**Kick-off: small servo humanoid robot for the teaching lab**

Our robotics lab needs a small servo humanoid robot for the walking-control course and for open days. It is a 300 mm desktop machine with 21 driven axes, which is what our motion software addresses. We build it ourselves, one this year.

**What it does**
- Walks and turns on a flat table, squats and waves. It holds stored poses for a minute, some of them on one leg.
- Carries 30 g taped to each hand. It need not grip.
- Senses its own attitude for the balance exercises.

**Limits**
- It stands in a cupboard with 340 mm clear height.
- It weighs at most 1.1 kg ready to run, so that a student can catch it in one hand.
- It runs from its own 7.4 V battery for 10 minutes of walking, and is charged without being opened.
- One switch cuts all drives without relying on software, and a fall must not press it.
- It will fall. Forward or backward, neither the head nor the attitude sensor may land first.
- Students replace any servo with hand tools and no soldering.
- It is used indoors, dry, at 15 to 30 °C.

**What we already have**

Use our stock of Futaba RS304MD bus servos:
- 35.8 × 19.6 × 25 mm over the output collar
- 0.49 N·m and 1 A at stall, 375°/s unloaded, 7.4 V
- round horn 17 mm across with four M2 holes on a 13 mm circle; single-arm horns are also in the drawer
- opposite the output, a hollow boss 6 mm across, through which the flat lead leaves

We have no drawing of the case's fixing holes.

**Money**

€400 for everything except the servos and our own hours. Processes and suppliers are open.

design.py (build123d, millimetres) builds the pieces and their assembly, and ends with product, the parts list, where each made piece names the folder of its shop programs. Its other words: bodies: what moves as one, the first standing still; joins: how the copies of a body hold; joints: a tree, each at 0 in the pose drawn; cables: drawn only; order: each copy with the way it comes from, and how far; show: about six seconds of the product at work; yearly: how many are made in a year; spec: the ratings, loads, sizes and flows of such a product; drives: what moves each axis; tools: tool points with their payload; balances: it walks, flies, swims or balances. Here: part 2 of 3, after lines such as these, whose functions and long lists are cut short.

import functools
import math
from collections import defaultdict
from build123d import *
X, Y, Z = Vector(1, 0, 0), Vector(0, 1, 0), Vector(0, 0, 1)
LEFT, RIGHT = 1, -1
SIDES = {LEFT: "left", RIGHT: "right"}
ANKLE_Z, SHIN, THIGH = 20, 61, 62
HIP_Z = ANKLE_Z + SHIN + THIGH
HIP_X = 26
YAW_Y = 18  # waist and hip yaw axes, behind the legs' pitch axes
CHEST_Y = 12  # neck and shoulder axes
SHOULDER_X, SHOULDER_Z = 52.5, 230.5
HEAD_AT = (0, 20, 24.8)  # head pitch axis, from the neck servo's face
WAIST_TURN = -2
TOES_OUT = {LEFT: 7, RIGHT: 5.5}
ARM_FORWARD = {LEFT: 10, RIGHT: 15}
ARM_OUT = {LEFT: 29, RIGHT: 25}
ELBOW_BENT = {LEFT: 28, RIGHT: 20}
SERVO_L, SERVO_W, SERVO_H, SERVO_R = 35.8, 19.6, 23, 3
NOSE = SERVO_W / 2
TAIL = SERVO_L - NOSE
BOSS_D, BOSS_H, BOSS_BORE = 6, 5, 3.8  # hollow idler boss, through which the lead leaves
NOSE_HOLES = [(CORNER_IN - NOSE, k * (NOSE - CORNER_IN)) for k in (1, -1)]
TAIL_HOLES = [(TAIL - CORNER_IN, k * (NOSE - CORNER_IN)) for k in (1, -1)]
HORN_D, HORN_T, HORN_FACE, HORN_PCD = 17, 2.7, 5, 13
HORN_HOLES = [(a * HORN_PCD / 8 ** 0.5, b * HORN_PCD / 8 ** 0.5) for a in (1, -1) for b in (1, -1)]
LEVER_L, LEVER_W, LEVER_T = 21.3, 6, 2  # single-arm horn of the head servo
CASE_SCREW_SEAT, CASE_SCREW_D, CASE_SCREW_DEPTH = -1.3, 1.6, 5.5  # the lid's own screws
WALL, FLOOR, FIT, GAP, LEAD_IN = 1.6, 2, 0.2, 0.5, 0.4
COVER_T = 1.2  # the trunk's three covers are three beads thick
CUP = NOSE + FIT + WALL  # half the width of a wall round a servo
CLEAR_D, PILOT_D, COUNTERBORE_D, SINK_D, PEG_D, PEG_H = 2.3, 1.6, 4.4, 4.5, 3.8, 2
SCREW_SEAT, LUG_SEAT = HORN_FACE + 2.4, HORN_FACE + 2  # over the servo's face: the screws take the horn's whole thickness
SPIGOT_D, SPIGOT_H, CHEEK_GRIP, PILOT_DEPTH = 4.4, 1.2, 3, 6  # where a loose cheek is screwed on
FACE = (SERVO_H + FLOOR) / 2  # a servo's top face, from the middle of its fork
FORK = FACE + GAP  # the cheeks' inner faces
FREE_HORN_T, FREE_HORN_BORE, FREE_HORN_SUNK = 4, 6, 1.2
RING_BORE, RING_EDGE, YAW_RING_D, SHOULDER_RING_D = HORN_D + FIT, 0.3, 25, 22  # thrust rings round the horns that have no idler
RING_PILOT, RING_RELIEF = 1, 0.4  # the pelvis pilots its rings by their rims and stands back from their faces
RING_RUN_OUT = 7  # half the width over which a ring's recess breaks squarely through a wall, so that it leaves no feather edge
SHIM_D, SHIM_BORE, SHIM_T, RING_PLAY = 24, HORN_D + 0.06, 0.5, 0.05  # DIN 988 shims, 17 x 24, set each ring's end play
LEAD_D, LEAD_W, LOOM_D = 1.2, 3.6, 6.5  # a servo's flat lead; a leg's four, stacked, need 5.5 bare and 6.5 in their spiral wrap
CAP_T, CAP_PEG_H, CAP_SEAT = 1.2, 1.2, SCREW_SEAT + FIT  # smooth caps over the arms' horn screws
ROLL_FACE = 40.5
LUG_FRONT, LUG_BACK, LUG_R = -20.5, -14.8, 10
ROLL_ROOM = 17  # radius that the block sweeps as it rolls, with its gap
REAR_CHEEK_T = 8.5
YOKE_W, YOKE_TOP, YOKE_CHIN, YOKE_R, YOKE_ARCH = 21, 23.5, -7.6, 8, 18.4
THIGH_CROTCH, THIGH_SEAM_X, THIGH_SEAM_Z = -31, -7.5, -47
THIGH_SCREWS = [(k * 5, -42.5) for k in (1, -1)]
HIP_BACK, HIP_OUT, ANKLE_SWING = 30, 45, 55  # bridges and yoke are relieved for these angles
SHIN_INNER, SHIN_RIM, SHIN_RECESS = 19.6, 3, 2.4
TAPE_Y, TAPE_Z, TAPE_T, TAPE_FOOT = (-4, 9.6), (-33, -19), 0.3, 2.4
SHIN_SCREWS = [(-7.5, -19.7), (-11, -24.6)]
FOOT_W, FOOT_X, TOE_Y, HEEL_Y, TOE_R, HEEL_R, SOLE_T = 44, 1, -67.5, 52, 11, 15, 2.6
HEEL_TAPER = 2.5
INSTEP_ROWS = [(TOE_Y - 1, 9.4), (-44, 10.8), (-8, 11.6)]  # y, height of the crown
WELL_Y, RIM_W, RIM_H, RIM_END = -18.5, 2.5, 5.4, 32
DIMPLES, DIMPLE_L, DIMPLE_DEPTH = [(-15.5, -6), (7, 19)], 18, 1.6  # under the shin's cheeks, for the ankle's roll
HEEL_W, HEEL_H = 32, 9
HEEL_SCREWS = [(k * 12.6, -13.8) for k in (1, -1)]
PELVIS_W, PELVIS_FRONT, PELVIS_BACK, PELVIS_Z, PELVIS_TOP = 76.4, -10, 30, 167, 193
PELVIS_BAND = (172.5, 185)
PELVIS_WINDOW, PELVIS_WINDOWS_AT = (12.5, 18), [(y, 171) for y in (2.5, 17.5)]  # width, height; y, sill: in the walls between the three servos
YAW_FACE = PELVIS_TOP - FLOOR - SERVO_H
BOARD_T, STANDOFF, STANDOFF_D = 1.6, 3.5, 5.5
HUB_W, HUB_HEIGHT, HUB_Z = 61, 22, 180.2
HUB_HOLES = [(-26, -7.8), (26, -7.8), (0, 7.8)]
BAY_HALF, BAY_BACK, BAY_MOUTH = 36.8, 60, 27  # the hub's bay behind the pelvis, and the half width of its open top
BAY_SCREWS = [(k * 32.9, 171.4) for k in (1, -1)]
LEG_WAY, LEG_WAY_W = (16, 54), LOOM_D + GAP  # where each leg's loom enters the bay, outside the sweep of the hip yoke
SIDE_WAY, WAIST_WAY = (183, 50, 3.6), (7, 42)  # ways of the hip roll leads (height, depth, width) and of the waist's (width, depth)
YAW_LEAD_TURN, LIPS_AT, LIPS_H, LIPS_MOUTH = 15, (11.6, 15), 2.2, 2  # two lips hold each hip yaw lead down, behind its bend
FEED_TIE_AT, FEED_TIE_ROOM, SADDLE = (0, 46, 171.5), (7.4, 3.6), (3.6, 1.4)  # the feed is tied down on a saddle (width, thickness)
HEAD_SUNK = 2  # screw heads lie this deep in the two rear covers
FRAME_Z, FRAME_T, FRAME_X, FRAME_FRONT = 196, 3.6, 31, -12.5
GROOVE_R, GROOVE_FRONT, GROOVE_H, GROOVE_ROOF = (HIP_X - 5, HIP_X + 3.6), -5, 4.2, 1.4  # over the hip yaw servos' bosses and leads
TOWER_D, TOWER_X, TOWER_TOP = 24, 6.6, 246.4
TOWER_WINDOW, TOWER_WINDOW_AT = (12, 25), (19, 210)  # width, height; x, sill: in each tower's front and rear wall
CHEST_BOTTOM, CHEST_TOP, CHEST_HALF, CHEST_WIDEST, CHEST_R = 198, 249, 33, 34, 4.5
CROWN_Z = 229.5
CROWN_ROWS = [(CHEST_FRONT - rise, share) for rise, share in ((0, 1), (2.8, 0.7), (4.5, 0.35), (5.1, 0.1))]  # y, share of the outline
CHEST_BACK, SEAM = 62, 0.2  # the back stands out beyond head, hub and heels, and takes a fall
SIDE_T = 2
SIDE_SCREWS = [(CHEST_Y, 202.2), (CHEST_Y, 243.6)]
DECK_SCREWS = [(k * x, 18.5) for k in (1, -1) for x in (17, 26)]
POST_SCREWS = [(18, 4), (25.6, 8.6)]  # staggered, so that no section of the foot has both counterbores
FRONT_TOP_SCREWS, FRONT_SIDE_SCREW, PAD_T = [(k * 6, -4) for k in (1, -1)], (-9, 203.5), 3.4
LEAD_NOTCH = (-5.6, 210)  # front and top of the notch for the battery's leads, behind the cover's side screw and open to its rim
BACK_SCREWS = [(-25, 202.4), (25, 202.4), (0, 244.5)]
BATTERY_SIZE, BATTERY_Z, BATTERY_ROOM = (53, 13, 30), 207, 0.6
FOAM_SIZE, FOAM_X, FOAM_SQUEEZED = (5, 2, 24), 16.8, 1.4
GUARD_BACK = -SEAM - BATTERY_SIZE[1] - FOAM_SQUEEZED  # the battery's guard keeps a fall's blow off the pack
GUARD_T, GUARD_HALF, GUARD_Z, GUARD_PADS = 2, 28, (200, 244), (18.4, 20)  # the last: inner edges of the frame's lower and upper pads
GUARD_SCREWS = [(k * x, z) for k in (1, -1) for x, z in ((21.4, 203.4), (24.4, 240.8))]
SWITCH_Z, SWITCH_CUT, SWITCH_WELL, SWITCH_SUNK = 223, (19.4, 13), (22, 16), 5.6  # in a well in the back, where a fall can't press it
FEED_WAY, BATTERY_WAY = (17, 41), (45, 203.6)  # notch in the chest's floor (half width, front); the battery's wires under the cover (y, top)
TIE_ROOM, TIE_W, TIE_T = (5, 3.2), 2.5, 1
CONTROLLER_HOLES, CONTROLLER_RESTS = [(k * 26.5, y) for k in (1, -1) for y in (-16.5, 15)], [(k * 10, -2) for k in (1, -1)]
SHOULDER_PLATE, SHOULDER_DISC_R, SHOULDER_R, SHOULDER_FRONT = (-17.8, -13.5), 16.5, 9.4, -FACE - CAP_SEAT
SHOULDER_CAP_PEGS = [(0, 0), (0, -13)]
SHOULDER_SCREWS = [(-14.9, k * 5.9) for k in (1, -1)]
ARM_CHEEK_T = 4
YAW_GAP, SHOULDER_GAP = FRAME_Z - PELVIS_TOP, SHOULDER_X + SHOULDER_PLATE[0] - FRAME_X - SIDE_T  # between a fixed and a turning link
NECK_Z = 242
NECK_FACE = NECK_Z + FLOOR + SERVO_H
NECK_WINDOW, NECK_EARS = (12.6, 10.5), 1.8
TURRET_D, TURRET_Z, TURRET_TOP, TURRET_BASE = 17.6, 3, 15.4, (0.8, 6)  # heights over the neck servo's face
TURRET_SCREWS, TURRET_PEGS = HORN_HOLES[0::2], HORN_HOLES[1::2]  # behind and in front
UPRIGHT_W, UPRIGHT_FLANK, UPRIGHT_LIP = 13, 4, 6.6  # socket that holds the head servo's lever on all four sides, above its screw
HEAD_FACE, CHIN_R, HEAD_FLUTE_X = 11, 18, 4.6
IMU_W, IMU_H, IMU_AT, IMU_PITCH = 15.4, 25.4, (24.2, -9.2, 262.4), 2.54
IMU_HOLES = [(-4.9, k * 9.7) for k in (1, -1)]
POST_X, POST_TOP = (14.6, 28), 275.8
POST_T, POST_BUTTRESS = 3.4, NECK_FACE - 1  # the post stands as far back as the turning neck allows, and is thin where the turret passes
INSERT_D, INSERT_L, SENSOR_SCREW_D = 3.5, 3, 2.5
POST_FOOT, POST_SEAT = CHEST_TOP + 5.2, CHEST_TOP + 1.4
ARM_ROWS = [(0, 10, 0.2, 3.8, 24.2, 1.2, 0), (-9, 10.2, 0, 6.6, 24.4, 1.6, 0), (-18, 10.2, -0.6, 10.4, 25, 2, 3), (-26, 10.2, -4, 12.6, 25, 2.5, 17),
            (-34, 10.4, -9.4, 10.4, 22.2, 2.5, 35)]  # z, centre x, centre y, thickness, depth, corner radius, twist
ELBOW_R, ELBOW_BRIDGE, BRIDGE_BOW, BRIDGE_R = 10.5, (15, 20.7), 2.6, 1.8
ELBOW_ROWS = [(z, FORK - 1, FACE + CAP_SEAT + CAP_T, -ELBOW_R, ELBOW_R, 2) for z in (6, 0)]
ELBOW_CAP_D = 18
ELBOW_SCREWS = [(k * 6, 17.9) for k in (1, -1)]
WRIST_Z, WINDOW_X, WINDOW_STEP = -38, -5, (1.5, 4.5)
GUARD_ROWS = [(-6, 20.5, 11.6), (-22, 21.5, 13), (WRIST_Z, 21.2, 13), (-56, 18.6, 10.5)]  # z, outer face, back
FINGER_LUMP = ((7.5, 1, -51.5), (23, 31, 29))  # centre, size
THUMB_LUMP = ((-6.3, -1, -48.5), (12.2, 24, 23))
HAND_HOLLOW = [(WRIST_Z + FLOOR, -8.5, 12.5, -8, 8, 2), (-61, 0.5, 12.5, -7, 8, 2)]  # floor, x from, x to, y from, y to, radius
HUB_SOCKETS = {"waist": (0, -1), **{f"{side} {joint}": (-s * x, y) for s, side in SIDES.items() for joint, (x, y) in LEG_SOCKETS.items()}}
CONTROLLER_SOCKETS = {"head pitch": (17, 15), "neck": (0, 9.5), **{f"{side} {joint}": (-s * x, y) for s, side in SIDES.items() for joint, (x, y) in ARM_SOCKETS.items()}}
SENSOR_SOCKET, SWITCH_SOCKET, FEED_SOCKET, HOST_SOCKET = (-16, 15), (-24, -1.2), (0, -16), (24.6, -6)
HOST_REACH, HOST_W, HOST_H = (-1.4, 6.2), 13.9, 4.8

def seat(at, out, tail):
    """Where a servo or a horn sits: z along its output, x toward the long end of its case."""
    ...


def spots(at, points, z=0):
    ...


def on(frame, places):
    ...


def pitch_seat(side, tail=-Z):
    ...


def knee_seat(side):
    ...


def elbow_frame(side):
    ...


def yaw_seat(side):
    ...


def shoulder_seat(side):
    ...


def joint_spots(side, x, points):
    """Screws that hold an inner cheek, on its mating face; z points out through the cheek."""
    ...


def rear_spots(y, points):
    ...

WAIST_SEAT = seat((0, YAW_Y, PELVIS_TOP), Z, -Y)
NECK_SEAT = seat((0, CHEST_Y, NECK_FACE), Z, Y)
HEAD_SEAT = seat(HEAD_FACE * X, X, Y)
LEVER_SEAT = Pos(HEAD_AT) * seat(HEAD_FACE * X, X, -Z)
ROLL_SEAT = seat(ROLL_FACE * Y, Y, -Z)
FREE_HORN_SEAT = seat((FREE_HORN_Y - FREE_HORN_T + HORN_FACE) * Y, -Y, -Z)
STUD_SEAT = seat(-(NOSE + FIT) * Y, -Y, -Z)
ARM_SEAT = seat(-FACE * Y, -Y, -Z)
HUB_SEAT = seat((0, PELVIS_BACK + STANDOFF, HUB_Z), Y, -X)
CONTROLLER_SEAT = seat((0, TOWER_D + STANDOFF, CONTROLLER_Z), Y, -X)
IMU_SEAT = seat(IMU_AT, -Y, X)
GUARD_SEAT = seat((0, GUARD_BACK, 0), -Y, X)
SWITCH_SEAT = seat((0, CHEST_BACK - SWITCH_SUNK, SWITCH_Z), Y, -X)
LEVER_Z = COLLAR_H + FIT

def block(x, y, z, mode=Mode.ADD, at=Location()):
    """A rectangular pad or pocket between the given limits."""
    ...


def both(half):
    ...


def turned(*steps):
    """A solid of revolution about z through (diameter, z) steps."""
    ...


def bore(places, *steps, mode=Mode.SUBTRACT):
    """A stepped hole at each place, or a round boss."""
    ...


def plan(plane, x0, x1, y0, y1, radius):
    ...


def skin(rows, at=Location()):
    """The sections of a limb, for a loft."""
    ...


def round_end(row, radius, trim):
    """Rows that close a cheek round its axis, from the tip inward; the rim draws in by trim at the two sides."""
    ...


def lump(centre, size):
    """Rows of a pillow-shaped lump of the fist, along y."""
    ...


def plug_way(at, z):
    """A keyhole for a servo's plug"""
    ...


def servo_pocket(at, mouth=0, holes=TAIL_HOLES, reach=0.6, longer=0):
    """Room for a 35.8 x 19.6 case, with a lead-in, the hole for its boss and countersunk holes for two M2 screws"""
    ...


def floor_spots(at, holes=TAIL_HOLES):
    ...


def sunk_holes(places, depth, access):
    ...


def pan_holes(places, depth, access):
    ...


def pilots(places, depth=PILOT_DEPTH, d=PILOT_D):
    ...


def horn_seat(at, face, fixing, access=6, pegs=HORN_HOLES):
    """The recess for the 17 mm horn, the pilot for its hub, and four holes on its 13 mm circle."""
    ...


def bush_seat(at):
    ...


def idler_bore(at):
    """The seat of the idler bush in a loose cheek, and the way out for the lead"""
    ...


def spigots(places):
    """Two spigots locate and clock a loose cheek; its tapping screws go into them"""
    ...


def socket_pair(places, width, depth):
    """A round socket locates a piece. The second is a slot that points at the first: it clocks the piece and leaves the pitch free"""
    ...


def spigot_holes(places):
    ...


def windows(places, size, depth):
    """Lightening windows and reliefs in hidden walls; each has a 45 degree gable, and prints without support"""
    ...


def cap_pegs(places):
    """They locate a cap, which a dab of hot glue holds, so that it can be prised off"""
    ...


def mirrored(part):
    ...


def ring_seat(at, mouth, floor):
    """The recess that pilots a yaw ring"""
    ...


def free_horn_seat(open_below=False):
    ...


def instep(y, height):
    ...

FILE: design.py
@functools.cache
def make_left_foot():
    sole, inner, outer = SOLE_T - ANKLE_Z, FOOT_X - FOOT_W / 2, FOOT_X + FOOT_W / 2
    with BuildPart() as toe:
        loft([instep(*row) for row in INSTEP_ROWS])
        block((inner + RIM_W, outer - RIM_W), (WELL_Y, 0), (sole, 0), Mode.SUBTRACT)
        with BuildSketch(Plane.YZ):  # the rims run down before the shin's cheeks
            Polygon((WELL_Y, -8), (-11, RIM_H - ANKLE_Z), (0, RIM_H - ANKLE_Z), (0, -8), align=None)
        extrude(amount=FOOT_W, both=True, mode=Mode.SUBTRACT)
    with BuildPart() as rims:  # they run on along both edges, and stiffen the sole
        with BuildSketch(Plane.YZ):
            Polygon((WELL_Y, sole), (WELL_Y, RIM_H - ANKLE_Z), (10, RIM_H - ANKLE_Z), (RIM_END, sole), align=None)
        extrude(amount=FOOT_W, both=True)
        with BuildSketch(Plane.XY.offset(sole)):
            left, right = inner + RIM_W, outer - RIM_W
            Polygon((left, TOE_Y), (right, TOE_Y), (right, 0), (right - HEEL_TAPER, HEEL_Y), (left + HEEL_TAPER, HEEL_Y), (left, 0), align=None)
        extrude(amount=RIM_H, mode=Mode.SUBTRACT)
    with BuildPart() as foot:
        with BuildSketch(Plane.XY.offset(-ANKLE_Z)) as outline:
            Polygon((inner, TOE_Y), (outer, TOE_Y), (outer, 0), (outer - HEEL_TAPER, HEEL_Y), (inner + HEEL_TAPER, HEEL_Y), (inner, 0), align=None)
            fillet(outline.vertices().group_by(Axis.Y)[0], TOE_R)
            fillet(outline.vertices().group_by(Axis.Y)[-1], HEEL_R)
        extrude(amount=ANKLE_Z)
        chamfer(foot.faces().sort_by(Axis.Z)[0].edges(), 0.5)
        with BuildPart(mode=Mode.INTERSECT):
            add(toe.part)
            block(both(FOOT_W), (-10, HEEL_Y + 1), (-ANKLE_Z - 1, sole))
            block(both(HEEL_W / 2), (ROLL_FACE + GAP - 8, ROLL_FACE + GAP), (sole, HEEL_H - ANKLE_Z))  # saddle for the heel lug
            add(rims.part)
        with Locations(Location((0, ROLL_FACE, 0), (90, 0, 0))):
            Cylinder(ROLL_ROOM - 0.3, 20, mode=Mode.SUBTRACT)
        for x in DIMPLES:
            extrude(plan(Plane.XY.offset(sole), *x, *both(DIMPLE_L / 2), 4), -DIMPLE_DEPTH, mode=Mode.SUBTRACT)
        with BuildSketch(Plane.XZ.offset(-LUG_BACK)):
            Circle(LUG_R)
            Rectangle(2 * LUG_R, -sole, align=(Align.CENTER, Align.MAX))
        extrude(amount=LUG_BACK - LUG_FRONT)
        free_horn_seat()
        pan_holes(spots(FREE_HORN_SEAT, HORN_HOLES, LUG_SEAT), LUG_SEAT - HORN_FACE, 2)
        spigots(rear_spots(ROLL_FACE + GAP, HEEL_SCREWS))
    return foot.part


def make_right_foot():
    return mirrored(make_left_foot())


def make_heel_lug():
    sole, top = SOLE_T + FIT - ANKLE_Z, HEEL_H - ANKLE_Z
    with BuildPart() as lug:
        with BuildSketch(Plane.XZ.offset(-ROLL_FACE - GAP)):
            Circle(YOKE_W / 2)
            Polygon((-HEEL_W / 2, sole), (HEEL_W / 2, sole), (HEEL_W / 2, top), (YOKE_W / 2, 0), (-YOKE_W / 2, 0), (-HEEL_W / 2, top), align=None)
        extrude(amount=-REAR_CHEEK_T)
        horn_seat(ROLL_SEAT, GAP, "pan")
        spigot_holes(rear_spots(ROLL_FACE + GAP, HEEL_SCREWS))
    return lug.part


# ---------------------------------------------------------------- trunk
def standoffs(places):
    bore(places, (STANDOFF_D, -STANDOFF), (STANDOFF_D, 0), mode=Mode.ADD)
    pilots(places, STANDOFF + FLOOR)


def yaw_lead_frame(side):
    """On the pelvis, over a hip yaw servo's boss; its lead runs along y."""
    return Pos(side * HIP_X, YAW_Y, PELVIS_TOP) * Rot(0, 0, side * YAW_LEAD_TURN)


def lead_lips(at):
    """A flat lead goes in edgewise between them and is laid flat; the chest never comes near it there"""
    room, mouth = LEAD_W / 2 + 1.5 * FIT, LIPS_MOUTH / 2
    with BuildSketch(Plane(at * Pos(0, LIPS_AT[1], 0) * Rot(90, 0, 0))) as lips:
        Polygon((room, 0), (room + WALL, 0), (room + WALL, LIPS_H), (mouth, LIPS_H), (mouth, LIPS_H - FIT), (room, LIPS_H - FIT - room + mouth), align=None)
        mirror(about=Plane.YZ)
    extrude(lips.sketch, LIPS_AT[1] - LIPS_AT[0])


def make_pelvis():
    half = PELVIS_W / 2
    with BuildPart() as pelvis:
        extrude(plan(Plane.XY.offset(PELVIS_Z), -half, half, PELVIS_FRONT, PELVIS_BACK, 3), PELVIS_TOP - PELVIS_Z)
        with BuildSketch(Plane.XY.offset(PELVIS_BAND[0])):  # the sides are set in between two bands
            with Locations((0, (PELVIS_FRONT + PELVIS_BACK) / 2)):
                Rectangle(PELVIS_W + 2, PELVIS_BACK - PELVIS_FRONT)
                RectangleRounded(PELVIS_W - 2, PELVIS_BACK - PELVIS_FRONT, 4, mode=Mode.SUBTRACT)
        extrude(amount=PELVIS_BAND[1] - PELVIS_BAND[0], mode=Mode.SUBTRACT)
        block(both(CUP), (YAW_Y - YAW_RING_D / 2, PELVIS_BACK + STANDOFF), (PELVIS_TOP, PELVIS_TOP + RING_PILOT))  # round the waist's ring
        servo_pocket(WAIST_SEAT, RING_PILOT, reach=2)
        for side in SIDES:
            servo_pocket(yaw_seat(side), YAW_FACE - PELVIS_Z, reach=2)
            block((side * CUP, side * (HIP_X - CUP)), (PELVIS_FRONT + 4, PELVIS_BACK - 4), (PELVIS_Z + FLOOR, PELVIS_TOP), Mode.SUBTRACT)
            windows([seat((side * HIP_X / 2, y, z), X, Y) for y, z in PELVIS_WINDOWS_AT], PELVIS_WINDOW, HIP_X / 2 - NOSE)
        # The hub's bay: a floor with the ways of the leads, posts for the cover, and a rib that backs the board and shuts the gap behind it
        inside, end, shelf = BAY_HALF - WALL - FIT, BAY_BACK - WALL - FIT, PELVIS_Z + WALL
        block(both(inside), (PELVIS_BACK + 1.4, end), (PELVIS_Z, shelf))
        block(both(HIP_X - RING_RUN_OUT), (PELVIS_BACK, end), (PELVIS_Z, shelf))
        block(both(inside), (HUB_HEIGHT / 2 - 1.2, PELVIS_TOP - HUB_Z), (-STANDOFF, 0), at=HUB_SEAT)
        standoffs(spots(HUB_SEAT, HUB_HOLES))
        for at in (WAIST_SEAT, *map(yaw_seat, SIDES)):  # each ring rests on its servo's moulded lid alone, and on no printed face
            ring_seat(at, RING_PILOT, -RING_RELIEF)
            block(both(RING_RUN_OUT), both(CUP if at is WAIST_SEAT else half - HIP_X), (-RING_RELIEF, RING_PILOT), Mode.SUBTRACT, at)
        for side in SIDES:
            block((YAW_Y - PELVIS_BACK, 0), both(RING_RUN_OUT), (-RING_RELIEF, RING_PILOT), Mode.SUBTRACT, yaw_seat(side))
        block(both(WAIST_WAY[0] / 2), (PELVIS_BACK, WAIST_WAY[1]), (PELVIS_Z, shelf), Mode.SUBTRACT)
        tie, under = Pos(FEED_TIE_AT), -FEED_TIE_ROOM[1] / 2
        block(both(SADDLE[0] / 2), (-GAP - FLOOR, TIE_W + GAP + FLOOR), (PELVIS_Z - FEED_TIE_AT[2], under + SADDLE[1]), at=tie)
        block(both(FEED_TIE_ROOM[0] / 2 + FLOOR), (-GAP, TIE_W + GAP), (under - 2 * FLOOR, under + FIT), Mode.SUBTRACT, tie)
        for side, (x, z) in zip(SIDES, BAY_SCREWS):
            way = Pos(side * LEG_WAY[0], LEG_WAY[1], PELVIS_Z)  # the wrapped loom is laid in from behind, and the cover shuts it in
            bore([way], (LEG_WAY_W + 2 * LEAD_IN, 0), (LEG_WAY_W, LEAD_IN), (LEG_WAY_W, WALL))
            block(both(LEG_WAY_W / 2), (0, LEG_WAY_W), (0, WALL), Mode.SUBTRACT, way)
            lead_lips(yaw_lead_frame(side))
            block((side * inside, 2 * x - side * inside), (PELVIS_BACK + STANDOFF + BOARD_T + 1, BAY_BACK - WALL - HEAD_SUNK), (shelf, z + 2.4))
            block((side * inside, side * (HUB_W / 2 + GAP)), (PELVIS_BACK, BAY_BACK - WALL - HEAD_SUNK), (shelf, z + 2.4))
        pilots(rear_spots(BAY_BACK - WALL - HEAD_SUNK, BAY_SCREWS))
    return pelvis.part


def sunk_seats(places):
    """Pads inside a rear cover, in which its screws' heads lie below the face"""
    pad = COUNTERBORE_D + 2 * COVER_T + FIT
    bore(places, (COUNTERBORE_D + 1, -WALL - HEAD_SUNK), (pad, -HEAD_SUNK), (pad, -WALL / 2), mode=Mode.ADD)
    pan_holes([place * Pos(0, 0, -HEAD_SUNK) for place in places], WALL, HEAD_SUNK)


def make_hub_cover():
    """Shuts the hub's bay at the back and sides. The chest's floor lies over its open top, in which the feed swings as the waist turns"""
    inside, (way_z, way_y, way_w) = BAY_HALF - WALL, SIDE_WAY
    with BuildPart() as cover:
        block(both(BAY_HALF), (PELVIS_BACK, BAY_BACK), (PELVIS_Z, PELVIS_TOP))
        chamfer(cover.faces().sort_by(Axis.Y)[-1].edges(), 0.8)
        block(both(inside), (PELVIS_BACK, BAY_BACK - WALL), (PELVIS_Z, PELVIS_TOP - WALL), Mode.SUBTRACT)
        block(both(inside), (PELVIS_BACK, PELVIS_BACK + STANDOFF + FIT), (PELVIS_Z, PELVIS_TOP), Mode.SUBTRACT)
        block(both(BAY_MOUTH), (PELVIS_BACK, BAY_BACK - WALL), (PELVIS_Z, PELVIS_TOP), Mode.SUBTRACT)
        block(both(BAY_HALF - COVER_T), (PELVIS_BACK, BAY_BACK - COVER_T), (PELVIS_Z + 2 * WALL, PELVIS_TOP - WALL), Mode.SUBTRACT)  # thinner above the floor
        block(both(BAY_HALF), (PELVIS_BACK, way_y), (way_z - way_w / 2, way_z + way_w / 2), Mode.SUBTRACT)
        sunk_seats(rear_spots(BAY_BACK, BAY_SCREWS))
        block(both(inside), (PELVIS_BACK, BAY_BACK - WALL), (PELVIS_Z, PELVIS_Z + WALL + FIT), Mode.SUBTRACT)  # over the bay's floor
    return cover.part


def side_spots(side, x, points):
    return [seat((side * x, y, z), side * X, Y) for y, z in points]


def waist_groove(wall=0):
    """A horseshoe about the waist's axis, which runs out behind into the feed's notch; with wall, the ridge that roofs it."""
    with BuildSketch(Plane.XY.offset(FRAME_Z)) as groove:
        with Locations((0, YAW_Y)):
            Circle(GROOVE_R[1] + wall)
            Circle(GROOVE_R[0] - wall, mode=Mode.SUBTRACT)
        with Locations((0, GROOVE_FRONT - wall)):
            Rectangle(3 * HIP_X, HIP_X, align=(Align.CENTER, Align.MAX), mode=Mode.SUBTRACT)
    return groove.sketch


def make_chest_frame():
    """Floor on the waist horn, a tower for each shoulder servo, and the battery's bay"""
    deck, back, posts = FRAME_Z + FRAME_T, CHEST_BACK - WALL, CHEST_BACK - WALL - HEAD_SUNK
    bay_x, bay_top = BATTERY_SIZE[0] / 2 + BATTERY_ROOM, BATTERY_Z + BATTERY_SIZE[2] + BATTERY_ROOM
    ridge = GROOVE_H + GROOVE_ROOF
    with BuildPart() as frame:
        extrude(plan(Plane.XY.offset(FRAME_Z), -FRAME_X, FRAME_X, FRAME_FRONT, back, 2), FRAME_T)
        block(both(TOWER_X), (0, YAW_Y + 9), (deck, PELVIS_TOP + SCREW_SEAT + GAP))
        extrude(waist_groove(GROOVE_ROOF - FIT), ridge)
        for side in SIDES:
            block((side * TOWER_X, side * FRAME_X), (0, TOWER_D), (deck, TOWER_TOP))
            block((side * 22, side * (CHEST_HALF - PAD_T)), (FRAME_FRONT + GAP, 0), (deck, BATTERY_Z))  # shelf
            block((side * bay_x, side * (bay_x + FLOOR)), (-8, 0), (BATTERY_Z + 14 * (side == LEFT), bay_top + WALL))
            for pad, rear, low, high in zip(GUARD_PADS, (-8.4, 0), (deck, bay_top), (BATTERY_Z, GUARD_Z[1])):  # they carry the battery's guard
                block((side * pad, side * (bay_x + FLOOR)), (GUARD_BACK, rear), (low, high))
            servo_pocket(shoulder_seat(side), holes=None)
            windows([seat((side * TOWER_WINDOW_AT[0], CHEST_Y, TOWER_WINDOW_AT[1]), -Y, X)], TOWER_WINDOW, TOWER_D / 2)
            x, y = TAIL_HOLES[0]  # a key reaches the hip yaw servo's inner screw through the floor
            bore([Pos(side * (HIP_X - y), YAW_Y - x, FRAME_Z)], (SINK_D + FIT, 0), (SINK_D + FIT, ridge))
            pilots(side_spots(side, FRAME_X, SIDE_SCREWS))
            pilots(side_spots(side, CHEST_HALF - PAD_T, [FRONT_SIDE_SCREW]))
        block(both(CUP + FIT), (-1, TOWER_D + 1), (NECK_Z, TOWER_TOP), Mode.SUBTRACT)
        block((BATTERY_SIZE[0] / 2, FRAME_X), (LEAD_NOTCH[0], 0), (FRAME_Z + ridge, BATTERY_Z), Mode.SUBTRACT)  # the battery's leads pass the shelf
        extrude(waist_groove(), GROOVE_H, mode=Mode.SUBTRACT)  # its roof clears the hip yaw leads by 1.3 over the waist's whole range
        horn_seat(WAIST_SEAT, YAW_GAP, "sunk", 45)
        extrude(plan(Plane.XY.offset(FRAME_Z), *both(FEED_WAY[0]), FEED_WAY[1], back + 6, 5), ridge, mode=Mode.SUBTRACT)  # the hub's feed swings in here
        for x, z in BACK_SCREWS[:2]:
            block((x - 3, x + 3), (posts - 7, posts), (deck, z + 2.6))
        pilots(rear_spots(posts, BACK_SCREWS[:2]))
        pilots(spots(Pos(0, 0, TOWER_TOP), DECK_SCREWS + POST_SCREWS), 5)
        pilots(spots(GUARD_SEAT, GUARD_SCREWS), 5.4)
        standoffs(spots(CONTROLLER_SEAT, CONTROLLER_HOLES))
        bore(spots(CONTROLLER_SEAT, CONTROLLER_RESTS), (4, -STANDOFF), (4, 0), mode=Mode.ADD)  # behind the sockets
    return frame.part


def make_side_plate():
    """Is screwed to a shoulder servo's lid, with longer lid screws, and to the tower; the thrust ring runs on it"""
    with BuildPart() as plate:
        with BuildSketch(Plane.YZ.offset(FRAME_X)):
            with Locations((CHEST_Y, (CHEST_BOTTOM + TOWER_TOP) / 2)):
                Rectangle(TOWER_D, TOWER_TOP - CHEST_BOTTOM)
            with Locations((CHEST_Y, SHOULDER_Z)):
                Circle(HORN_D / 2 + GAP, mode=Mode.SUBTRACT)
        extrude(amount=SIDE_T)
        pan_holes(side_spots(LEFT, FRAME_X + SIDE_T - 0.6, SIDE_SCREWS), SIDE_T, 1)
        bore(spots(shoulder_seat(LEFT), TAIL_HOLES), (CASE_SCREW_D + 2 * FIT, 0), (CASE_SCREW_D + 2 * FIT, SIDE_T))
    return plate.part


def chest_outline(y, inset=0, share=1):
    """The chest from the front: slightly barrelled sides and round upper corners."""
    half, low, high = CHEST_HALF - inset, CHEST_BOTTOM + inset - CROWN_Z, CHEST_TOP - inset - CROWN_Z
    with BuildSketch(Plane.XZ.offset(-y).shift_origin((0, y, CROWN_Z))) as outline:
        with BuildLine():
            for k in (1, -1):
                ThreePointArc((k * half * share, low * share), (k * (CHEST_WIDEST - inset) * share, 0), (k * half * share, high * share))
            for z in (low, high):
                Line((-half * share, z * share), (half * share, z * share))
        make_face()
        fillet(outline.vertices().group_by(Axis.Y)[-1], (CHEST_R - inset) * share)
    return outline.sketch


def crowned(inset):
    with BuildPart() as solid:
        loft([chest_outline(y + inset, inset, share) for y, share in CROWN_ROWS])
        extrude(chest_outline(CROWN_ROWS[0][0] + inset, inset), -SEAM - CROWN_ROWS[0][0], dir=Y)
    return solid.part


def make_battery_guard():
    """A flat plate; its screws' heads are let in by half its thickness, and so clear the cover"""
    with BuildPart() as guard:
        extrude(plan(Plane(GUARD_SEAT), *both(GUARD_HALF), *GUARD_Z, 2), GUARD_T)
        pan_holes(spots(GUARD_SEAT, GUARD_SCREWS, GUARD_T / 2), GUARD_T / 2, GUARD_T)
    return guard.part


def make_chest_cover():
    y, z = FRONT_SIDE_SCREW
    with BuildPart() as room:
        add(crowned(COVER_T))
        block(both(FRAME_X + FIT), (FRAME_FRONT - FIT, 1), (FRAME_Z, CHEST_BOTTOM + 2 * WALL))
        for side in SIDES:  # pads for the screws
            block((side * (CHEST_HALF - PAD_T), side * 36), (y - 3.6, 2), (z - 3.4, z + 3.4), Mode.SUBTRACT)
        block(both(10), (-8, 2), (TOWER_TOP, CHEST_TOP), Mode.SUBTRACT)
    with BuildPart() as cover:
        add(crowned(0))
        add(room.part, mode=Mode.SUBTRACT)
        pan_holes(spots(Pos(0, 0, TOWER_TOP + WALL), FRONT_TOP_SCREWS), WALL, 3)
        for side in SIDES:
            pan_holes(side_spots(side, CHEST_HALF - PAD_T + WALL, [FRONT_SIDE_SCREW]), WALL, 4)
        # The battery's leads lie against the side plate, and this notch closes round them as the cover slides on
        block((CHEST_HALF - PAD_T, 36), (LEAD_NOTCH[0], 0), (FRAME_Z, LEAD_NOTCH[1]), Mode.SUBTRACT)
    return cover.part


def well(wall):
    """The two sections of the switch's well, inside or outside its wall."""
    (x, y), flare = (size / 2 + wall for size in SWITCH_WELL), SWITCH_SUNK + wall
    return skin([(-wall, *both(x - wall / 2), *both(y - wall / 2), 1), (SWITCH_SUNK, *both(x - wall / 2 + flare), *both(y - wall / 2 + flare), 5)], SWITCH_SEAT)

def make_back_cover():
    rim, inside = TOWER_D + SEAM, CHEST_BACK - COVER_T
    with BuildPart() as cover:
        extrude(chest_outline(rim), CHEST_BACK - rim, dir=Y)
        chamfer(cover.faces().sort_by(Axis.Y)[-1].edges(), 0.8)
        extrude(chest_outline(rim, COVER_T), inside - rim, dir=Y, mode=Mode.SUBTRACT)
        block(both(FRAME_X + FIT), (rim, inside), (FRAME_Z, CHEST_BOTTOM + 2 * WALL), Mode.SUBTRACT)
        block(both(CUP + FIT), (rim, CHEST_Y + TAIL + 2 * FIT + WALL), (NECK_Z, CHEST_TOP), Mode.SUBTRACT)
        loft(well(WALL), ruled=True)
        loft(well(0), ruled=True, mode=Mode.SUBTRACT)
        block(both(SWITCH_CUT[0] / 2), both(SWITCH_CUT[1] / 2), (-WALL, 0), Mode.SUBTRACT, SWITCH_SEAT)
        with BuildSketch(Plane.XZ.offset(-CHEST_BACK)):  # vents
            with Locations((-25, SWITCH_Z + 2), (25, SWITCH_Z + 2)):
                with GridLocations(4.4, 0, 2, 1):
                    SlotOverall(26, 2, rotation=90)
        extrude(amount=WALL, mode=Mode.SUBTRACT)
        for side in SIDES:  # notches for the arms' leads
            block((side * FRAME_X, side * 36), (rim, 45), (SHOULDER_Z - 4, SHOULDER_Z + 1.5), Mode.SUBTRACT)
        block((FRAME_X - 1, 36), (rim, 33), (243, CHEST_TOP), Mode.SUBTRACT)  # for the inertial module's lead
        block((-27, -21), (rim, 36), (NECK_Z + 2, CHEST_TOP), Mode.SUBTRACT)  # for the head's
        block((FRAME_X, 36), (rim, BATTERY_WAY[0] + TIE_ROOM[0] / 2 + GAP), (FRAME_Z, BATTERY_WAY[1]), Mode.SUBTRACT)  # for the battery's wires
        block((0, 12), both(HOST_W / 2 + 1), (-6, HOST_H + 3), Mode.SUBTRACT, CONTROLLER_SEAT * Pos(*HOST_SOCKET, BOARD_T))  # for the host's plug
        sunk_seats(rear_spots(CHEST_BACK, BACK_SCREWS))
        block(both(FRAME_X + FIT), (rim, inside), (FRAME_Z, FRAME_Z + FRAME_T + FIT), Mode.SUBTRACT)  # over the frame's floor
    return cover.part


def make_neck_holder():
    width, depth = NECK_WINDOW
    with BuildPart() as holder:
        extrude(plan(Plane(NECK_SEAT), -CUP, TAIL + FIT + WALL, -CUP, CUP, 3), NECK_Z - NECK_FACE)
        block(both(FRAME_X), (0, TOWER_D), (TOWER_TOP, CHEST_TOP))  # deck on the towers
        block(both(9.5), (-7.5, 1), (NECK_Z, TOWER_TOP))  # lugs for the covers
        block(both(3.5), (CHEST_Y + TAIL + 1, CHEST_BACK - WALL - HEAD_SUNK), (NECK_Z, CHEST_TOP - WALL - FIT))
        servo_pocket(NECK_SEAT)
        with BuildSketch(Plane(NECK_SEAT)):  # the front corners stand a little higher
            with Locations((-CUP / 2, 0)):
                RectangleRounded(CUP, 2 * CUP, 3)
            with Locations((2, 0)):
                RectangleRounded(2 * (NOSE + FIT + LEAD_IN + 2), 2 * (NOSE + FIT + LEAD_IN), SERVO_R, mode=Mode.SUBTRACT)
                Rectangle(2 * (CUP - 3), 2 * CUP, mode=Mode.SUBTRACT)
        extrude(amount=NECK_EARS)
        extrude(plan(Plane.XZ.offset(-CHEST_Y), -width / 2, width / 2, NECK_FACE - depth, NECK_FACE + depth, 1.2), CHEST_Y, mode=Mode.SUBTRACT)
        pan_holes(spots(Pos(0, 0, TOWER_TOP + WALL), DECK_SCREWS), WALL, 2)
        bore(spots(Pos(0, 0, TOWER_TOP), POST_SCREWS), (CLEAR_D, 0), (CLEAR_D, 3))
        pilots(spots(Pos(0, 0, TOWER_TOP), FRONT_TOP_SCREWS))
        pilots(rear_spots(CHEST_BACK - WALL - HEAD_SUNK, BACK_SCREWS[2:]))
    return holder.part


def make_sensor_post():
    front, back = IMU_AT[1], IMU_AT[1] + POST_T
    with BuildPart() as post:
        with BuildSketch(Plane.YZ.offset(POST_X[0])):
            Polygon((front, CHEST_TOP + FIT), (0, CHEST_TOP + FIT), (0, POST_FOOT), (back, POST_BUTTRESS), (back, POST_TOP), (front, POST_TOP), align=None)
        extrude(amount=POST_X[1] - POST_X[0], dir=X)
        block((POST_X[0], FRAME_X - 2), (front + 1, 0), (CHEST_TOP + FIT, POST_FOOT))  # foot
        block((POST_X[0], FRAME_X - 2), (0, 12), (CHEST_TOP, POST_FOOT))
        block((POST_X[1], FRAME_X - 1), (front, back), (POST_TOP - 1.2, POST_TOP))
        pilots(spots(IMU_SEAT, IMU_HOLES), INSERT_L + 1.5, INSERT_D)
        pan_holes(spots(Pos(0, 0, POST_SEAT), POST_SCREWS), WALL, POST_FOOT - POST_SEAT)
    return post.part


def make_neck_turret():
    """Stands on the neck horn; its tail passes under the chin, and an upright socket holds the head servo's lever. Origin: the neck servo's face."""
    _, y, z = HEAD_AT
    ear, slot, (low, high) = HEAD_FACE + LEVER_Z, LEVER_W / 2 + 1.5 * FIT, TURRET_BASE
    with BuildPart() as turret:
        add(turned((TURRET_D + 2, TURRET_Z), (TURRET_D + 2, HORN_FACE + GAP), (TURRET_D + 0.8, HORN_FACE + 4), (TURRET_D, TURRET_TOP - 1),
            (TURRET_D - 2, TURRET_TOP)))
        block(both(HEAD_FACE - GAP), (4, y + 4.4), (TURRET_Z, TURRET_TOP - 3))
        block((-HEAD_FACE + GAP, ear), (y - UPRIGHT_W / 2, y + UPRIGHT_W / 2), (low, high))
        with Locations(Location(HEAD_AT, (0, 90, 0))):
            Cylinder(CHIN_R + 0.8, 30, mode=Mode.SUBTRACT)
        block((HEAD_FACE + GAP, ear + UPRIGHT_FLANK), (y - UPRIGHT_W / 2, y + UPRIGHT_W / 2), (low, TURRET_TOP))
        block((ear, ear + LEVER_T + FIT), (y - slot, y + slot), (0, z), Mode.SUBTRACT)
        block((ear, ear + UPRIGHT_FLANK), (y - slot, y + slot), (0, UPRIGHT_LIP), Mode.SUBTRACT)  # open over the lever's screw
        mouth = (ear, ear + LEVER_T + FIT, y - slot, y + slot)
        loft(skin([(TURRET_TOP - LEAD_IN, *mouth, 0.1), (TURRET_TOP, *(v + k * LEAD_IN for v, k in zip(mouth, (-1, 1, -1, 1))), 0.4)]), mode=Mode.SUBTRACT)
        horn_seat(Location(), TURRET_Z, "pegs", pegs=TURRET_PEGS)
        pan_holes(spots(Location(), TURRET_SCREWS, SCREW_SEAT), SCREW_SEAT - HORN_FACE, 8)
        pilots([LEVER_SEAT * Pos(LEVER_L, 0, LEVER_Z)])
    return turret.part


def make_head():
    """Origin: on the pitch axis."""
    back, chin = TAIL + FIT + WALL, math.sqrt(CHIN_R ** 2 - CUP ** 2)
    with BuildPart() as head:
        with BuildSketch(Plane.YZ.offset(HEAD_FACE - GAP)) as side:
            with BuildLine():
                Polyline((chin, -CUP), (back, -CUP), (back, CUP), (NOSE, CUP), (NOSE, NOSE - 1.2), (-CUP, NOSE - 1.2), (-CUP, -chin))  # the crown is open over the servo
                RadiusArc((-CUP, -chin), (chin, -CUP), -CHIN_R)
            make_face()
            fillet(side.vertices().group_by(Axis.X)[-1], 4)
        extrude(amount=SERVO_H + FLOOR - GAP, dir=-X)
        chamfer(head.faces().sort_by(Axis.X)[0].edges(), 0.5)
        servo_pocket(HEAD_SEAT, -GAP)
        bore([Pos(k * HEAD_FLUTE_X, -CUP - 1.6, 0) for k in (1, -1)], (4.2, -CHIN_R), (4.2, -7), (2, -3))  # two flutes in the face
    return head.part


# ---------------------------------------------------------------- arms
def make_shoulder_yoke():
    """Plate on the pitch horn and the front cheek. Origin: where the roll axis crosses the arm's middle."""
    inner, outer = SHOULDER_PLATE
    with BuildPart() as yoke:
        with BuildSketch(Plane.XZ.offset(FORK)):
            Circle(SHOULDER_R)
            Rectangle(-inner, 2 * SHOULDER_R, align=(Align.MAX, Align.CENTER))
        extrude(amount=-SHOULDER_FRONT - FORK)
        with BuildSketch(Plane.XZ):
            with Locations((inner, 0)):
                Rectangle(6.6, 2 * SHOULDER_R, align=(Align.MIN, Align.CENTER))
            Circle(-outer, mode=Mode.SUBTRACT)
        extrude(amount=FORK, both=True)
        with BuildSketch(Plane.YZ.offset(inner)):
            Circle(SHOULDER_DISC_R)
            with Locations((FORK, 0)):
                Rectangle(10, 40, align=(Align.MIN, Align.CENTER), mode=Mode.SUBTRACT)
        extrude(amount=outer - inner - 0.1)
        horn_seat(seat((FRAME_X - SHOULDER_X) * X, X, -Z), SHOULDER_X + inner - FRAME_X, "sunk", 3)
        horn_seat(ARM_SEAT, GAP, "sunk", 1)
        socket_pair(spots(ARM_SEAT, SHOULDER_CAP_PEGS, CAP_SEAT), COUNTERBORE_D, -CAP_PEG_H - FIT)
        block((-6.5, 12), (-FACE - HORN_FACE, -FORK), both(12), Mode.SUBTRACT)  # the cheek is thin round the horn
        spigots(rear_spots(FORK, SHOULDER_SCREWS))
    return yoke.part


def make_shoulder_cap():
    """The yoke's smooth front, over its four horn screws; its seam lies behind the rounded edge"""
    with BuildPart() as cap:
        with BuildSketch(Plane.XZ.offset(-SHOULDER_FRONT)):
            Circle(SHOULDER_R)
            Rectangle(-SHOULDER_PLATE[0], 2 * SHOULDER_R, align=(Align.MAX, Align.CENTER))
        extrude(amount=CAP_T)
        fillet(cap.faces().sort_by(Axis.Y)[0].edges().sort_by(Axis.X)[1:], CAP_T - FIT)
        cap_pegs(spots(ARM_SEAT, SHOULDER_CAP_PEGS, CAP_SEAT))
    return cap.part


def make_elbow_cap():
    """Lies flush in the elbow's outer cheek, over its four horn screws."""
    with BuildPart() as cap:
        add(turned((ELBOW_CAP_D, 0), (ELBOW_CAP_D, CAP_T - FIT), (ELBOW_CAP_D - 2 * FIT, CAP_T)))
        cap_pegs([Location()])
    return cap.part


def make_shoulder_cheek():
    with BuildPart() as cheek:
        with BuildSketch(Plane.XZ.offset(-FORK)):
            Circle(SHOULDER_R)
            Rectangle(-SHOULDER_PLATE[0], 2 * SHOULDER_R, align=(Align.MAX, Align.CENTER))
        extrude(amount=-ARM_CHEEK_T)
        idler_bore(ARM_SEAT)
        spigot_holes(rear_spots(FORK, SHOULDER_SCREWS))
    return cheek.part


@functools.cache
def make_left_upper_arm():
    """A wall outside the roll servo twists into the elbow's outer cheek."""
    elbow, end = elbow_frame(LEFT), -TAIL - FIT
    wall = [plan(Plane(Pos(x, y, z) * Rot(0, 0, -twist)), *both(thick / 2), *both(deep / 2), corner) for z, x, y, thick, deep, corner, twist in ARM_ROWS]
    half = ELBOW_R - 0.3
    with BuildPart() as bridge:  # a rounded rib, bowed forward under the servo
        with BuildSketch(Plane.XY.offset(ELBOW_BRIDGE[0])):
            with BuildLine():
                Polyline((-FORK, -half), (-FORK, half), (FORK + 2, half), (FORK + 2, -half))
                ThreePointArc((FORK + 2, -half), (1, -half - BRIDGE_BOW), (-FORK, -half))
            make_face()
        extrude(amount=ELBOW_BRIDGE[1] - ELBOW_BRIDGE[0], dir=Z)
        fillet(bridge.edges().filter_by(GeomType.CIRCLE), BRIDGE_R)
    with BuildPart() as arm:
        loft(wall + skin(ELBOW_ROWS, elbow))
        loft(skin(ELBOW_ROWS[-1:] + round_end(ELBOW_ROWS[-1], -ELBOW_R, (0, 2))[::-1], elbow))
        block((-10, FORK), both(20), (-20, ELBOW_BRIDGE[0]), Mode.SUBTRACT, elbow)
        with Locations(elbow):
            add(bridge.part)
        with BuildSketch(Plane.XZ.offset(-FACE)):  # floor behind the servo
            Circle(NOSE + FIT)
            Polygon((-NOSE - FIT, 0), (NOSE + 1, 0), (NOSE + 1, end - FLOOR), (-NOSE - FIT, end - FLOOR), align=None)
        extrude(amount=FLOOR)
        block((-NOSE + 1, NOSE + 0.6), (-2, FACE - 1), (end - FLOOR + 0.4, end))  # seat under the servo
        block((-20, NOSE + FIT), (-24, FACE - FLOOR), (end, 12), Mode.SUBTRACT)
        block(both(20), (-24, -FACE - FLOOR), (end, 12), Mode.SUBTRACT)
        block(both(20), (FACE, 24), (ARM_ROWS[1][0], 12), Mode.SUBTRACT)  # flush with the floor, under the shoulder's cheek
        block((-FORK - ARM_CHEEK_T, -FORK), both(ELBOW_R), (0, ELBOW_BRIDGE[1] + 2 * FIT), Mode.SUBTRACT, elbow)
        bore([ARM_SEAT * Pos(0, 0, -SERVO_H)], (BOSS_D + 0.6, -3), (BOSS_D + 0.6, -LEAD_IN), (BOSS_D + 0.6 + 2 * LEAD_IN, 0))
        sunk_holes(floor_spots(ARM_SEAT), FLOOR, 8)
        plug_way(ARM_SEAT * Pos(0, 0, -SERVO_H), (-3, 0))
        horn_seat(elbow * pitch_seat(LEFT), GAP, "sunk", 1)
        bore([elbow * pitch_seat(LEFT)], (ELBOW_CAP_D + FIT, CAP_SEAT), (ELBOW_CAP_D + FIT, CAP_SEAT + 2 * CAP_T))
        spigots(on(elbow, joint_spots(LEFT, -FORK, ELBOW_SCREWS)))
    return arm.part


def make_right_upper_arm():
    return mirrored(make_left_upper_arm())


def make_elbow_cheek():
    with BuildPart() as cheek:
        with BuildSketch(Plane.YZ.offset(-FORK)) as side:
            Circle(ELBOW_R - 0.3)
            Rectangle(2 * ELBOW_R - 0.6, ELBOW_BRIDGE[1] + FIT, align=(Align.CENTER, Align.MIN))
            fillet(side.vertices().group_by(Axis.Y)[-1], BRIDGE_R)
        extrude(amount=-ARM_CHEEK_T)
        fillet(cheek.faces().sort_by(Axis.X)[0].edges(), 1)
        idler_bore(pitch_seat(LEFT))
        spigot_holes(joint_spots(LEFT, -FORK, ELBOW_SCREWS))
    return cheek.part


def guard(z, outer, back):
    """The forearm across: a flat front, and a guard that slopes away to the outside."""
    corners = [((-FACE, -CUP), 1.5), ((FACE + 0.6, -CUP), 2), ((outer, -2), 12), ((outer, back), 5), ((-FACE, back), 2)]
    with BuildSketch(Plane.XY.offset(z)) as section:
        Polygon(*(corner for corner, _ in corners), align=None)
        for corner, radius in corners:
            fillet(section.vertices().sort_by_distance((*corner, 0))[0], radius)
    return section.sketch


@functools.cache
def make_left_forearm():
    """The elbow servo slides in from the top; the hollow fist is one piece with it."""
    clear = ELBOW_R + 0.8
    with BuildPart() as arm:
        loft([guard(NOSE, *GUARD_ROWS[0][1:])] + [guard(*row) for row in GUARD_ROWS])
        with BuildSketch(Plane.YZ.offset(FACE - 0.1)):  # room for the upper arm's cheek, as the elbow bends
            Circle(clear)
            Polygon((9, -6), (20, -6), (20, 20), (-20, 20), (-20, -clear - 3.6), (2, 0.2 - clear), align=None)
        extrude(amount=12, mode=Mode.SUBTRACT)
        with BuildSketch(Plane.YZ):  # the upper corners are rounded off
            with Locations((0, 10)):
                Rectangle(40, 12)
            Circle(ELBOW_BRIDGE[0] - 1, mode=Mode.SUBTRACT)
        extrude(amount=20, both=True, mode=Mode.SUBTRACT)
        with BuildSketch(Plane.XZ):  # below the wrist only the guard runs on, over the back of the hand
            Polygon((-20, WRIST_Z), (FACE, WRIST_Z), (FACE + 4.5, -60), (-20, -60), align=None)
        extrude(amount=20, both=True, mode=Mode.SUBTRACT)
        block((FLOOR - FACE, FACE + FIT), both(NOSE + FIT), (-TAIL - FIT, 12), Mode.SUBTRACT)
        block((WINDOW_X, FACE + FIT - WINDOW_STEP[0]), (-20, 0), (0.5 - TAIL, 12), Mode.SUBTRACT)  # window, stepped at its outer lower corner
        block((WINDOW_X, FACE + FIT), (-20, 0), (0.5 - TAIL + WINDOW_STEP[1], 12), Mode.SUBTRACT)
        with BuildSketch(Plane.YZ):  # slot for the servo's boss
            with Locations((0, 10)):
                SlotCenterToCenter(20, BOSS_D + 0.6, rotation=90)
        extrude(amount=-20, mode=Mode.SUBTRACT)
        sunk_holes(floor_spots(pitch_seat(LEFT)), FLOOR, 2)
        loft(lump(*FINGER_LUMP))
        loft(lump(*THUMB_LUMP))
        for floor, *size in HAND_HOLLOW:
            extrude(plan(Plane.XY.offset(floor), *size), -TAIL - floor, mode=Mode.SUBTRACT)
    return arm.part


def make_right_forearm():
    return mirrored(make_left_forearm())


# ---------------------------------------------------------------- the links, as posed
WORLD, UPSIDE_DOWN = Location(), Rot(0, 180, 0)
CHEST = Pos(0, YAW_Y, 0) * Rot(0, 0, WAIST_TURN) * Pos(0, -YAW_Y, 0)
HIP = {s: Pos(s * HIP_X, YAW_Y, HIP_Z) * Rot(0, 0, s * TOES_OUT[s]) * Pos(0, -YAW_Y, 0) for s in SIDES}
KNEE = {s: HIP[s] * Pos(0, 0, -THIGH) for s in SIDES}
ANKLE = {s: KNEE[s] * Pos(0, 0, -SHIN) for s in SIDES}
SHOULDER = {s: CHEST * Pos(s * SHOULDER_X, CHEST_Y, SHOULDER_Z) * Rot(-ARM_FORWARD[s], 0, 0) for s in SIDES}
ARM = {s: SHOULDER[s] * Rot(0, -s * ARM_OUT[s], 0) for s in SIDES}
ELBOW = {s: ARM[s] * elbow_frame(s) for s in SIDES}
FOREARM = {s: ELBOW[s] * Rot(-ELBOW_BENT[s], 0, 0) for s in SIDES}
NECK = CHEST * Pos(0, CHEST_Y, NECK_FACE)
HEAD = NECK * Pos(HEAD_AT)
CONTROLLER, SWITCH_PLACE, SENSOR = CHEST * CONTROLLER_SEAT, CHEST * SWITCH_SEAT, CHEST * IMU_SEAT
LEAD_EXIT = (CHEST_WIDEST, LEAD_NOTCH[0] / 2, 204)
BALANCE_PLUG = Pos(55.5, -17, 189.5) * Rot(0, 14, 0)
POWER_PLUG = Pos(49.8, 7, 167) * Rot(0, -48, 0) * Rot(0, 0, 90)

# ---------------------------------------------------------------- every copy's place and link, in the order of assembly
places, bodies, order, joins, joints, drives = defaultdict(list), defaultdict(list, pelvis=[]), [], [], [], []
# The controller's limits. A hanging arm meets the pelvis at 11 degrees, so its roll starts at 15, and its horn is clocked with the arm level.
SHOULDER_ROLL = (15, 125)
# Outward hip roll is 45 within 15 degrees of hip pitch, then 32 at 30, 26 at 45, 15 at 65 and 8 at 90: 4 to 5 short of where the thigh meets the yoke.
RATED, STALL, SPEED = 0.2, 0.49, 375  # N m and degrees a second; the lasting torque is an estimate, 40 % of stall
VOLTS, STALL_AMPS = 7.4, 1


def point(at, p=(0, 0, 0)):
    return [round(v, 3) for v in (at * Pos(p)).position]


def heading(at, v=Z):
    return [round(c, 5) for c in (at * Pos(v)).position - at.position]


def copy(piece, body, at):
    places[piece].append(at)
    bodies[body].append(f"{piece}-{len(places[piece])}")
    return bodies[body][-1]


def put(steps, names, at, *moves):
    """A step of the assembly. The moves are those that would take the copies out again, in the frame at."""
    steps.append({"put": names, "path": [heading(at, move) for move in moves]} if moves else {"put": names})
    return names


def fit(steps, piece, body, at, *moves):
    return put(steps, [copy(piece, body, at)], at, *moves)[0]


def screws(steps, piece, body, where, travel=14):
    return put(steps, [copy(piece, body, at) for at in where], where[0], travel * Z)


def group(name):
    order.append({"group": name, "steps": []})
    return order[-1]["steps"]


def servo(steps, joint, at, body, horn_at, horn_body, *moves, case="Servo case", output="Servo output"):
    pair = put(steps, [copy(case, body, at), copy(output, horn_body, horn_at)], at, *(moves or [32 * Z]))
    drives.append({"joint": joint, "by": pair, "rated": RATED, "peak": STALL, "speed": SPEED, "brake": False})
    return pair


def screwed_servo(steps, joint, at, body, horn_at, horn_body, *moves, holes=TAIL_HOLES, travel=10, **kinds):
    pair = servo(steps, joint, at, body, horn_at, horn_body, *moves, **kinds)
    screws(steps, "Servo screw", body, floor_spots(at, holes), travel)
    return pair


def horn_screws(steps, body, at, sunk=False, travel=14):
    screws(steps, "Countersunk screw" if sunk else "Horn screw", body, spots(at, HORN_HOLES, SCREW_SEAT), travel)


def cheek_screws(steps, body, at, where):
    screws(steps, "Cheek screw", body, [at * spot * Pos(0, 0, CHEEK_GRIP) for spot in where], 18)


def thrust_ring(steps, piece, fixed, turning, at, thickness):
    """The link is first screwed on over the bare ring, and the gap is taken with feeler gauges. Shims of 0.1 to 0.5, in steps of 0.05, then fill all but
    0.03 to 0.08 of it. Stacks of up to 1.0 cover the horn's height and the printed faces, 0.45 either way. The joint must turn freely with its screws tight."""
    fit(steps, piece, fixed, at, 12 * Z)
    fit(steps, "Thrust shim", turning, at * Pos(0, 0, thickness + RING_PLAY), 12 * Z)


def hinge(name, on, moves, at, axis, limits, posed=0, **more):
    joints.append({"name": name, "type": "hinge", "on": on, "moves": moves, "at": point(at), "axis": heading(at, axis), "range": [v - posed for v in limits], **more})


def build_block(piece, body, at, hand, pitch, roll):
    """pitch, roll: the joint that each servo drives, and the link that its horn turns."""
    steps = group(body)
    fit(steps, piece, body, at)
    screwed_servo(steps, roll[0], at * ROLL_SEAT, body, at * ROLL_SEAT, roll[1], holes=NOSE_HOLES, travel=36)
    put(steps, [copy("Pivot stud", body, at * STUD_SEAT)], at, 8 * Y, 20 * hand * X)
    screwed_servo(steps, pitch[0], at * pitch_seat(hand), body, at * pitch_seat(hand), pitch[1])
    fit(steps, "Free horn", roll[1], at * FREE_HORN_SEAT * Pos(0, 0, HORN_FACE - FREE_HORN_T), 8 * Z)
    return steps


def build_leg(s):
    side = SIDES[s]
    Side, out = side.title(), s * X
    yoke, hip, thigh, shin, ankle, foot = (f"{side} {link}" for link in ("hip yoke", "hip", "thigh", "shin", "ankle", "foot"))
    # Inward, one foot meets the other after 5 degrees of roll or 21 of yaw, unless the other leg gives way.
    hinge(f"{side} hip yaw", "pelvis", yoke, HIP[s] * Pos(0, YAW_Y, 0), s * Z, (-30, 30), TOES_OUT[s])
    hinge(f"{side} hip roll", yoke, hip, HIP[s], -s * Y, (-10, HIP_OUT))  # less with the thigh raised, as listed above
    hinge(f"{side} hip pitch", hip, thigh, HIP[s], -X, (-HIP_BACK, 90))
    squat = {f"{side} hip pitch": 65, f"{side} ankle pitch": ANKLE_SWING}  # alone the knee bends 80 degrees, then the two roll servos meet
    hinge(f"{side} knee", thigh, shin, KNEE[s], X, (0, 120), after=squat)
    hinge(f"{side} ankle pitch", shin, ankle, ANKLE[s], -X, (-ANKLE_SWING, ANKLE_SWING))
    hinge(f"{side} ankle roll", ankle, foot, ANKLE[s], -s * Y, (-30, 30))
    steps = build_block(f"{Side} hip block", hip, HIP[s], s, (f"{side} hip pitch", thigh), (f"{side} hip roll", yoke))
    screws(steps, "Hip peg screw", yoke, spots(HIP[s] * FREE_HORN_SEAT, HORN_HOLES, HORN_FACE))
    build_block(f"{Side} ankle block", ankle, ANKLE[s] * UPSIDE_DOWN, -s, (f"{side} ankle pitch", shin), (f"{side} ankle roll", foot))
    steps = group(f"{side} leg")
    fit(steps, f"{Side} thigh", thigh, HIP[s])
    screwed_servo(steps, f"{side} knee", HIP[s] * knee_seat(s), thigh, KNEE[s] * pitch_seat(s), shin)
    put(steps, [f"@{hip}"], HIP[s], -8 * out, 45 * Z)
    horn_screws(steps, thigh, HIP[s] * pitch_seat(s), sunk=True)
    fit(steps, "Idler bush", thigh, bush_seat(HIP[s] * pitch_seat(s)), 8 * Z)
    fit(steps, f"{Side} thigh cheek", thigh, HIP[s], -20 * out)
    cheek_screws(steps, thigh, HIP[s], joint_spots(s, THIGH_SEAM_X, THIGH_SCREWS))
    fit(steps, f"{Side} shin", shin, KNEE[s], 40 * out)
    horn_screws(steps, shin, KNEE[s] * pitch_seat(s), sunk=True)
    put(steps, [f"@{ankle}"], ANKLE[s], -40 * out)
    horn_screws(steps, shin, ANKLE[s] * pitch_seat(s), sunk=True)
    for at in (KNEE[s], ANKLE[s]):
        fit(steps, "Idler bush", shin, bush_seat(at * pitch_seat(s)), 10 * Z)
    fit(steps, f"{Side} shin cheek", shin, KNEE[s], -20 * out)
    cheek_screws(steps, shin, KNEE[s], joint_spots(s, -FORK, SHIN_SCREWS))
    tape = KNEE[s] * Pos(s * (SHIN_RECESS - SHIN_INNER), 0, sum(TAPE_Z) / 2) * Rot(0, 90 - 90 * s, 0)
    joins.append([fit(steps, "Lead tape", shin, tape, -12 * X), f"{Side} shin cheek-1", "glue"])
    fit(steps, f"{Side} foot", foot, ANKLE[s], -4 * Y, -35 * Z)
    screws(steps, "Lug screw", foot, spots(ANKLE[s] * FREE_HORN_SEAT, HORN_HOLES, LUG_SEAT))
    fit(steps, "Heel lug", foot, ANKLE[s], 16 * Y)
    horn_screws(steps, foot, ANKLE[s] * ROLL_SEAT)
    cheek_screws(steps, foot, ANKLE[s], rear_spots(ROLL_FACE + GAP, HEEL_SCREWS))


def build_arm(s):
    side = SIDES[s]
    Side, out = side.title(), s * X
    yoke, upper, fore = (f"{side} {link}" for link in ("shoulder", "upper arm", "forearm"))
    hinge(f"{side} shoulder pitch", "chest", yoke, SHOULDER[s], -X, (-140, 140), ARM_FORWARD[s])
    hinge(f"{side} shoulder roll", yoke, upper, ARM[s], -s * Y, SHOULDER_ROLL, ARM_OUT[s])
    hinge(f"{side} elbow", upper, fore, ELBOW[s], -X, (0, 100), ELBOW_BENT[s])
    steps = group(fore)
    fit(steps, f"{Side} forearm", fore, FOREARM[s])
    screwed_servo(steps, f"{side} elbow", FOREARM[s] * pitch_seat(s), fore, ELBOW[s] * pitch_seat(s), upper, -42 * X)
    steps = group(f"{side} arm")
    fit(steps, f"{Side} upper arm", upper, ARM[s])
    screwed_servo(steps, f"{side} shoulder roll", ARM[s] * ARM_SEAT, upper, SHOULDER[s] * ARM_SEAT, yoke, 36 * Z, case="Arm servo case")
    screws(steps, "Case screw", upper, spots(ARM[s] * ARM_SEAT, TAIL_HOLES, CASE_SCREW_SEAT))
    put(steps, [f"@{fore}"], ELBOW[s], -9 * out, -40 * Z)
    horn_screws(steps, upper, ELBOW[s] * pitch_seat(s), sunk=True)
    joins.append([fit(steps, "Elbow cap", upper, ELBOW[s] * pitch_seat(s) * Pos(0, 0, CAP_SEAT), 10 * Z), f"{Side} upper arm-1", "glue"])
    fit(steps, "Idler bush", upper, bush_seat(ELBOW[s] * pitch_seat(s)), 8 * Z)
    fit(steps, "Elbow cheek", upper, ELBOW[s] * Rot(0, 0, 90 - 90 * s), -16 * X)
    cheek_screws(steps, upper, ELBOW[s], joint_spots(s, -FORK, ELBOW_SCREWS))


def solder(steps, piece, body, board, at, sockets):
    names = put(steps, [copy(piece, body, spot) for spot in spots(at, sockets, BOARD_T)], at, 20 * Z)
    joins.extend([name, board, "solder"] for name in names)


hinge("waist", "pelvis", "chest", WAIST_SEAT, Z, (-45, 45), WAIST_TURN)  # a servo between the two hip yaw servos
hinge("neck", "chest", "neck", NECK, Z, (-90, 90))
hinge("head pitch", "neck", "head", HEAD, X, (-30, 30))  # the case turns about its own output, whose lever the turret holds
for s in SIDES:
    build_leg(s)
    build_arm(s)

steps = group("neck holder")
fit(steps, "Neck holder", "chest", CHEST)
screwed_servo(steps, "neck", CHEST * NECK_SEAT, "chest", CHEST * NECK_SEAT, "neck")

steps = group("head")
fit(steps, "Head", "head", HEAD)
screwed_servo(steps, "head pitch", HEAD * HEAD_SEAT, "head", NECK * LEVER_SEAT, "neck", output="Head servo output")

steps = group("hub")
hub = fit(steps, "Hub board", "pelvis", HUB_SEAT)
solder(steps, "Servo socket", "pelvis", hub, HUB_SEAT, HUB_SOCKETS.values())

steps = group("controller")
controller = fit(steps, "Controller board", "chest", CONTROLLER)
solder(steps, "Servo socket", "chest", controller, CONTROLLER, CONTROLLER_SOCKETS.values())
for piece, spot in (("Sensor socket", SENSOR_SOCKET), ("Switch socket", SWITCH_SOCKET), ("Feed socket", FEED_SOCKET), ("Host socket", HOST_SOCKET)):
    solder(steps, piece, "chest", controller, CONTROLLER, [spot])

steps = group("back cover")
fit(steps, "Back cover", "chest", CHEST)
put(steps, [copy("Switch housing", "chest", SWITCH_PLACE), copy("Switch rocker", "rocker", SWITCH_PLACE * Pos(0, 0, 1) * Rot(0, -10, 0))], SWITCH_PLACE, 24 * Z)
joins.append(["Switch housing-1", "Back cover-1", "snap"])
joints.append({"name": "power switch", "type": "hinge", "on": "chest", "moves": "rocker", "at": point(SWITCH_PLACE, Z), "axis": heading(SWITCH_PLACE, Y),
    "range": [0, 20],
               "holds_by": ["Switch rocker-1", "Switch housing-1"]})

steps = group("battery guard")
fit(steps, "Battery guard", "chest", CHEST)
for s in SIDES:
    at = CHEST * Pos(s * FOAM_X, GUARD_BACK, BATTERY_Z + BATTERY_SIZE[2] / 2)
    joins.append([fit(steps, "Foam pad", "chest", at, 20 * Y), "Battery guard-1", "glue"])

steps = group("sensor post")
fit(steps, "Sensor post", "chest", CHEST)
joins.extend([insert, "Sensor post-1", "press"] for insert in put(steps, [copy("Insert", "chest", at) for at in spots(SENSOR, IMU_HOLES)], SENSOR, 8 * Z))

steps = order
fit(steps, "Pelvis", "pelvis", WORLD)
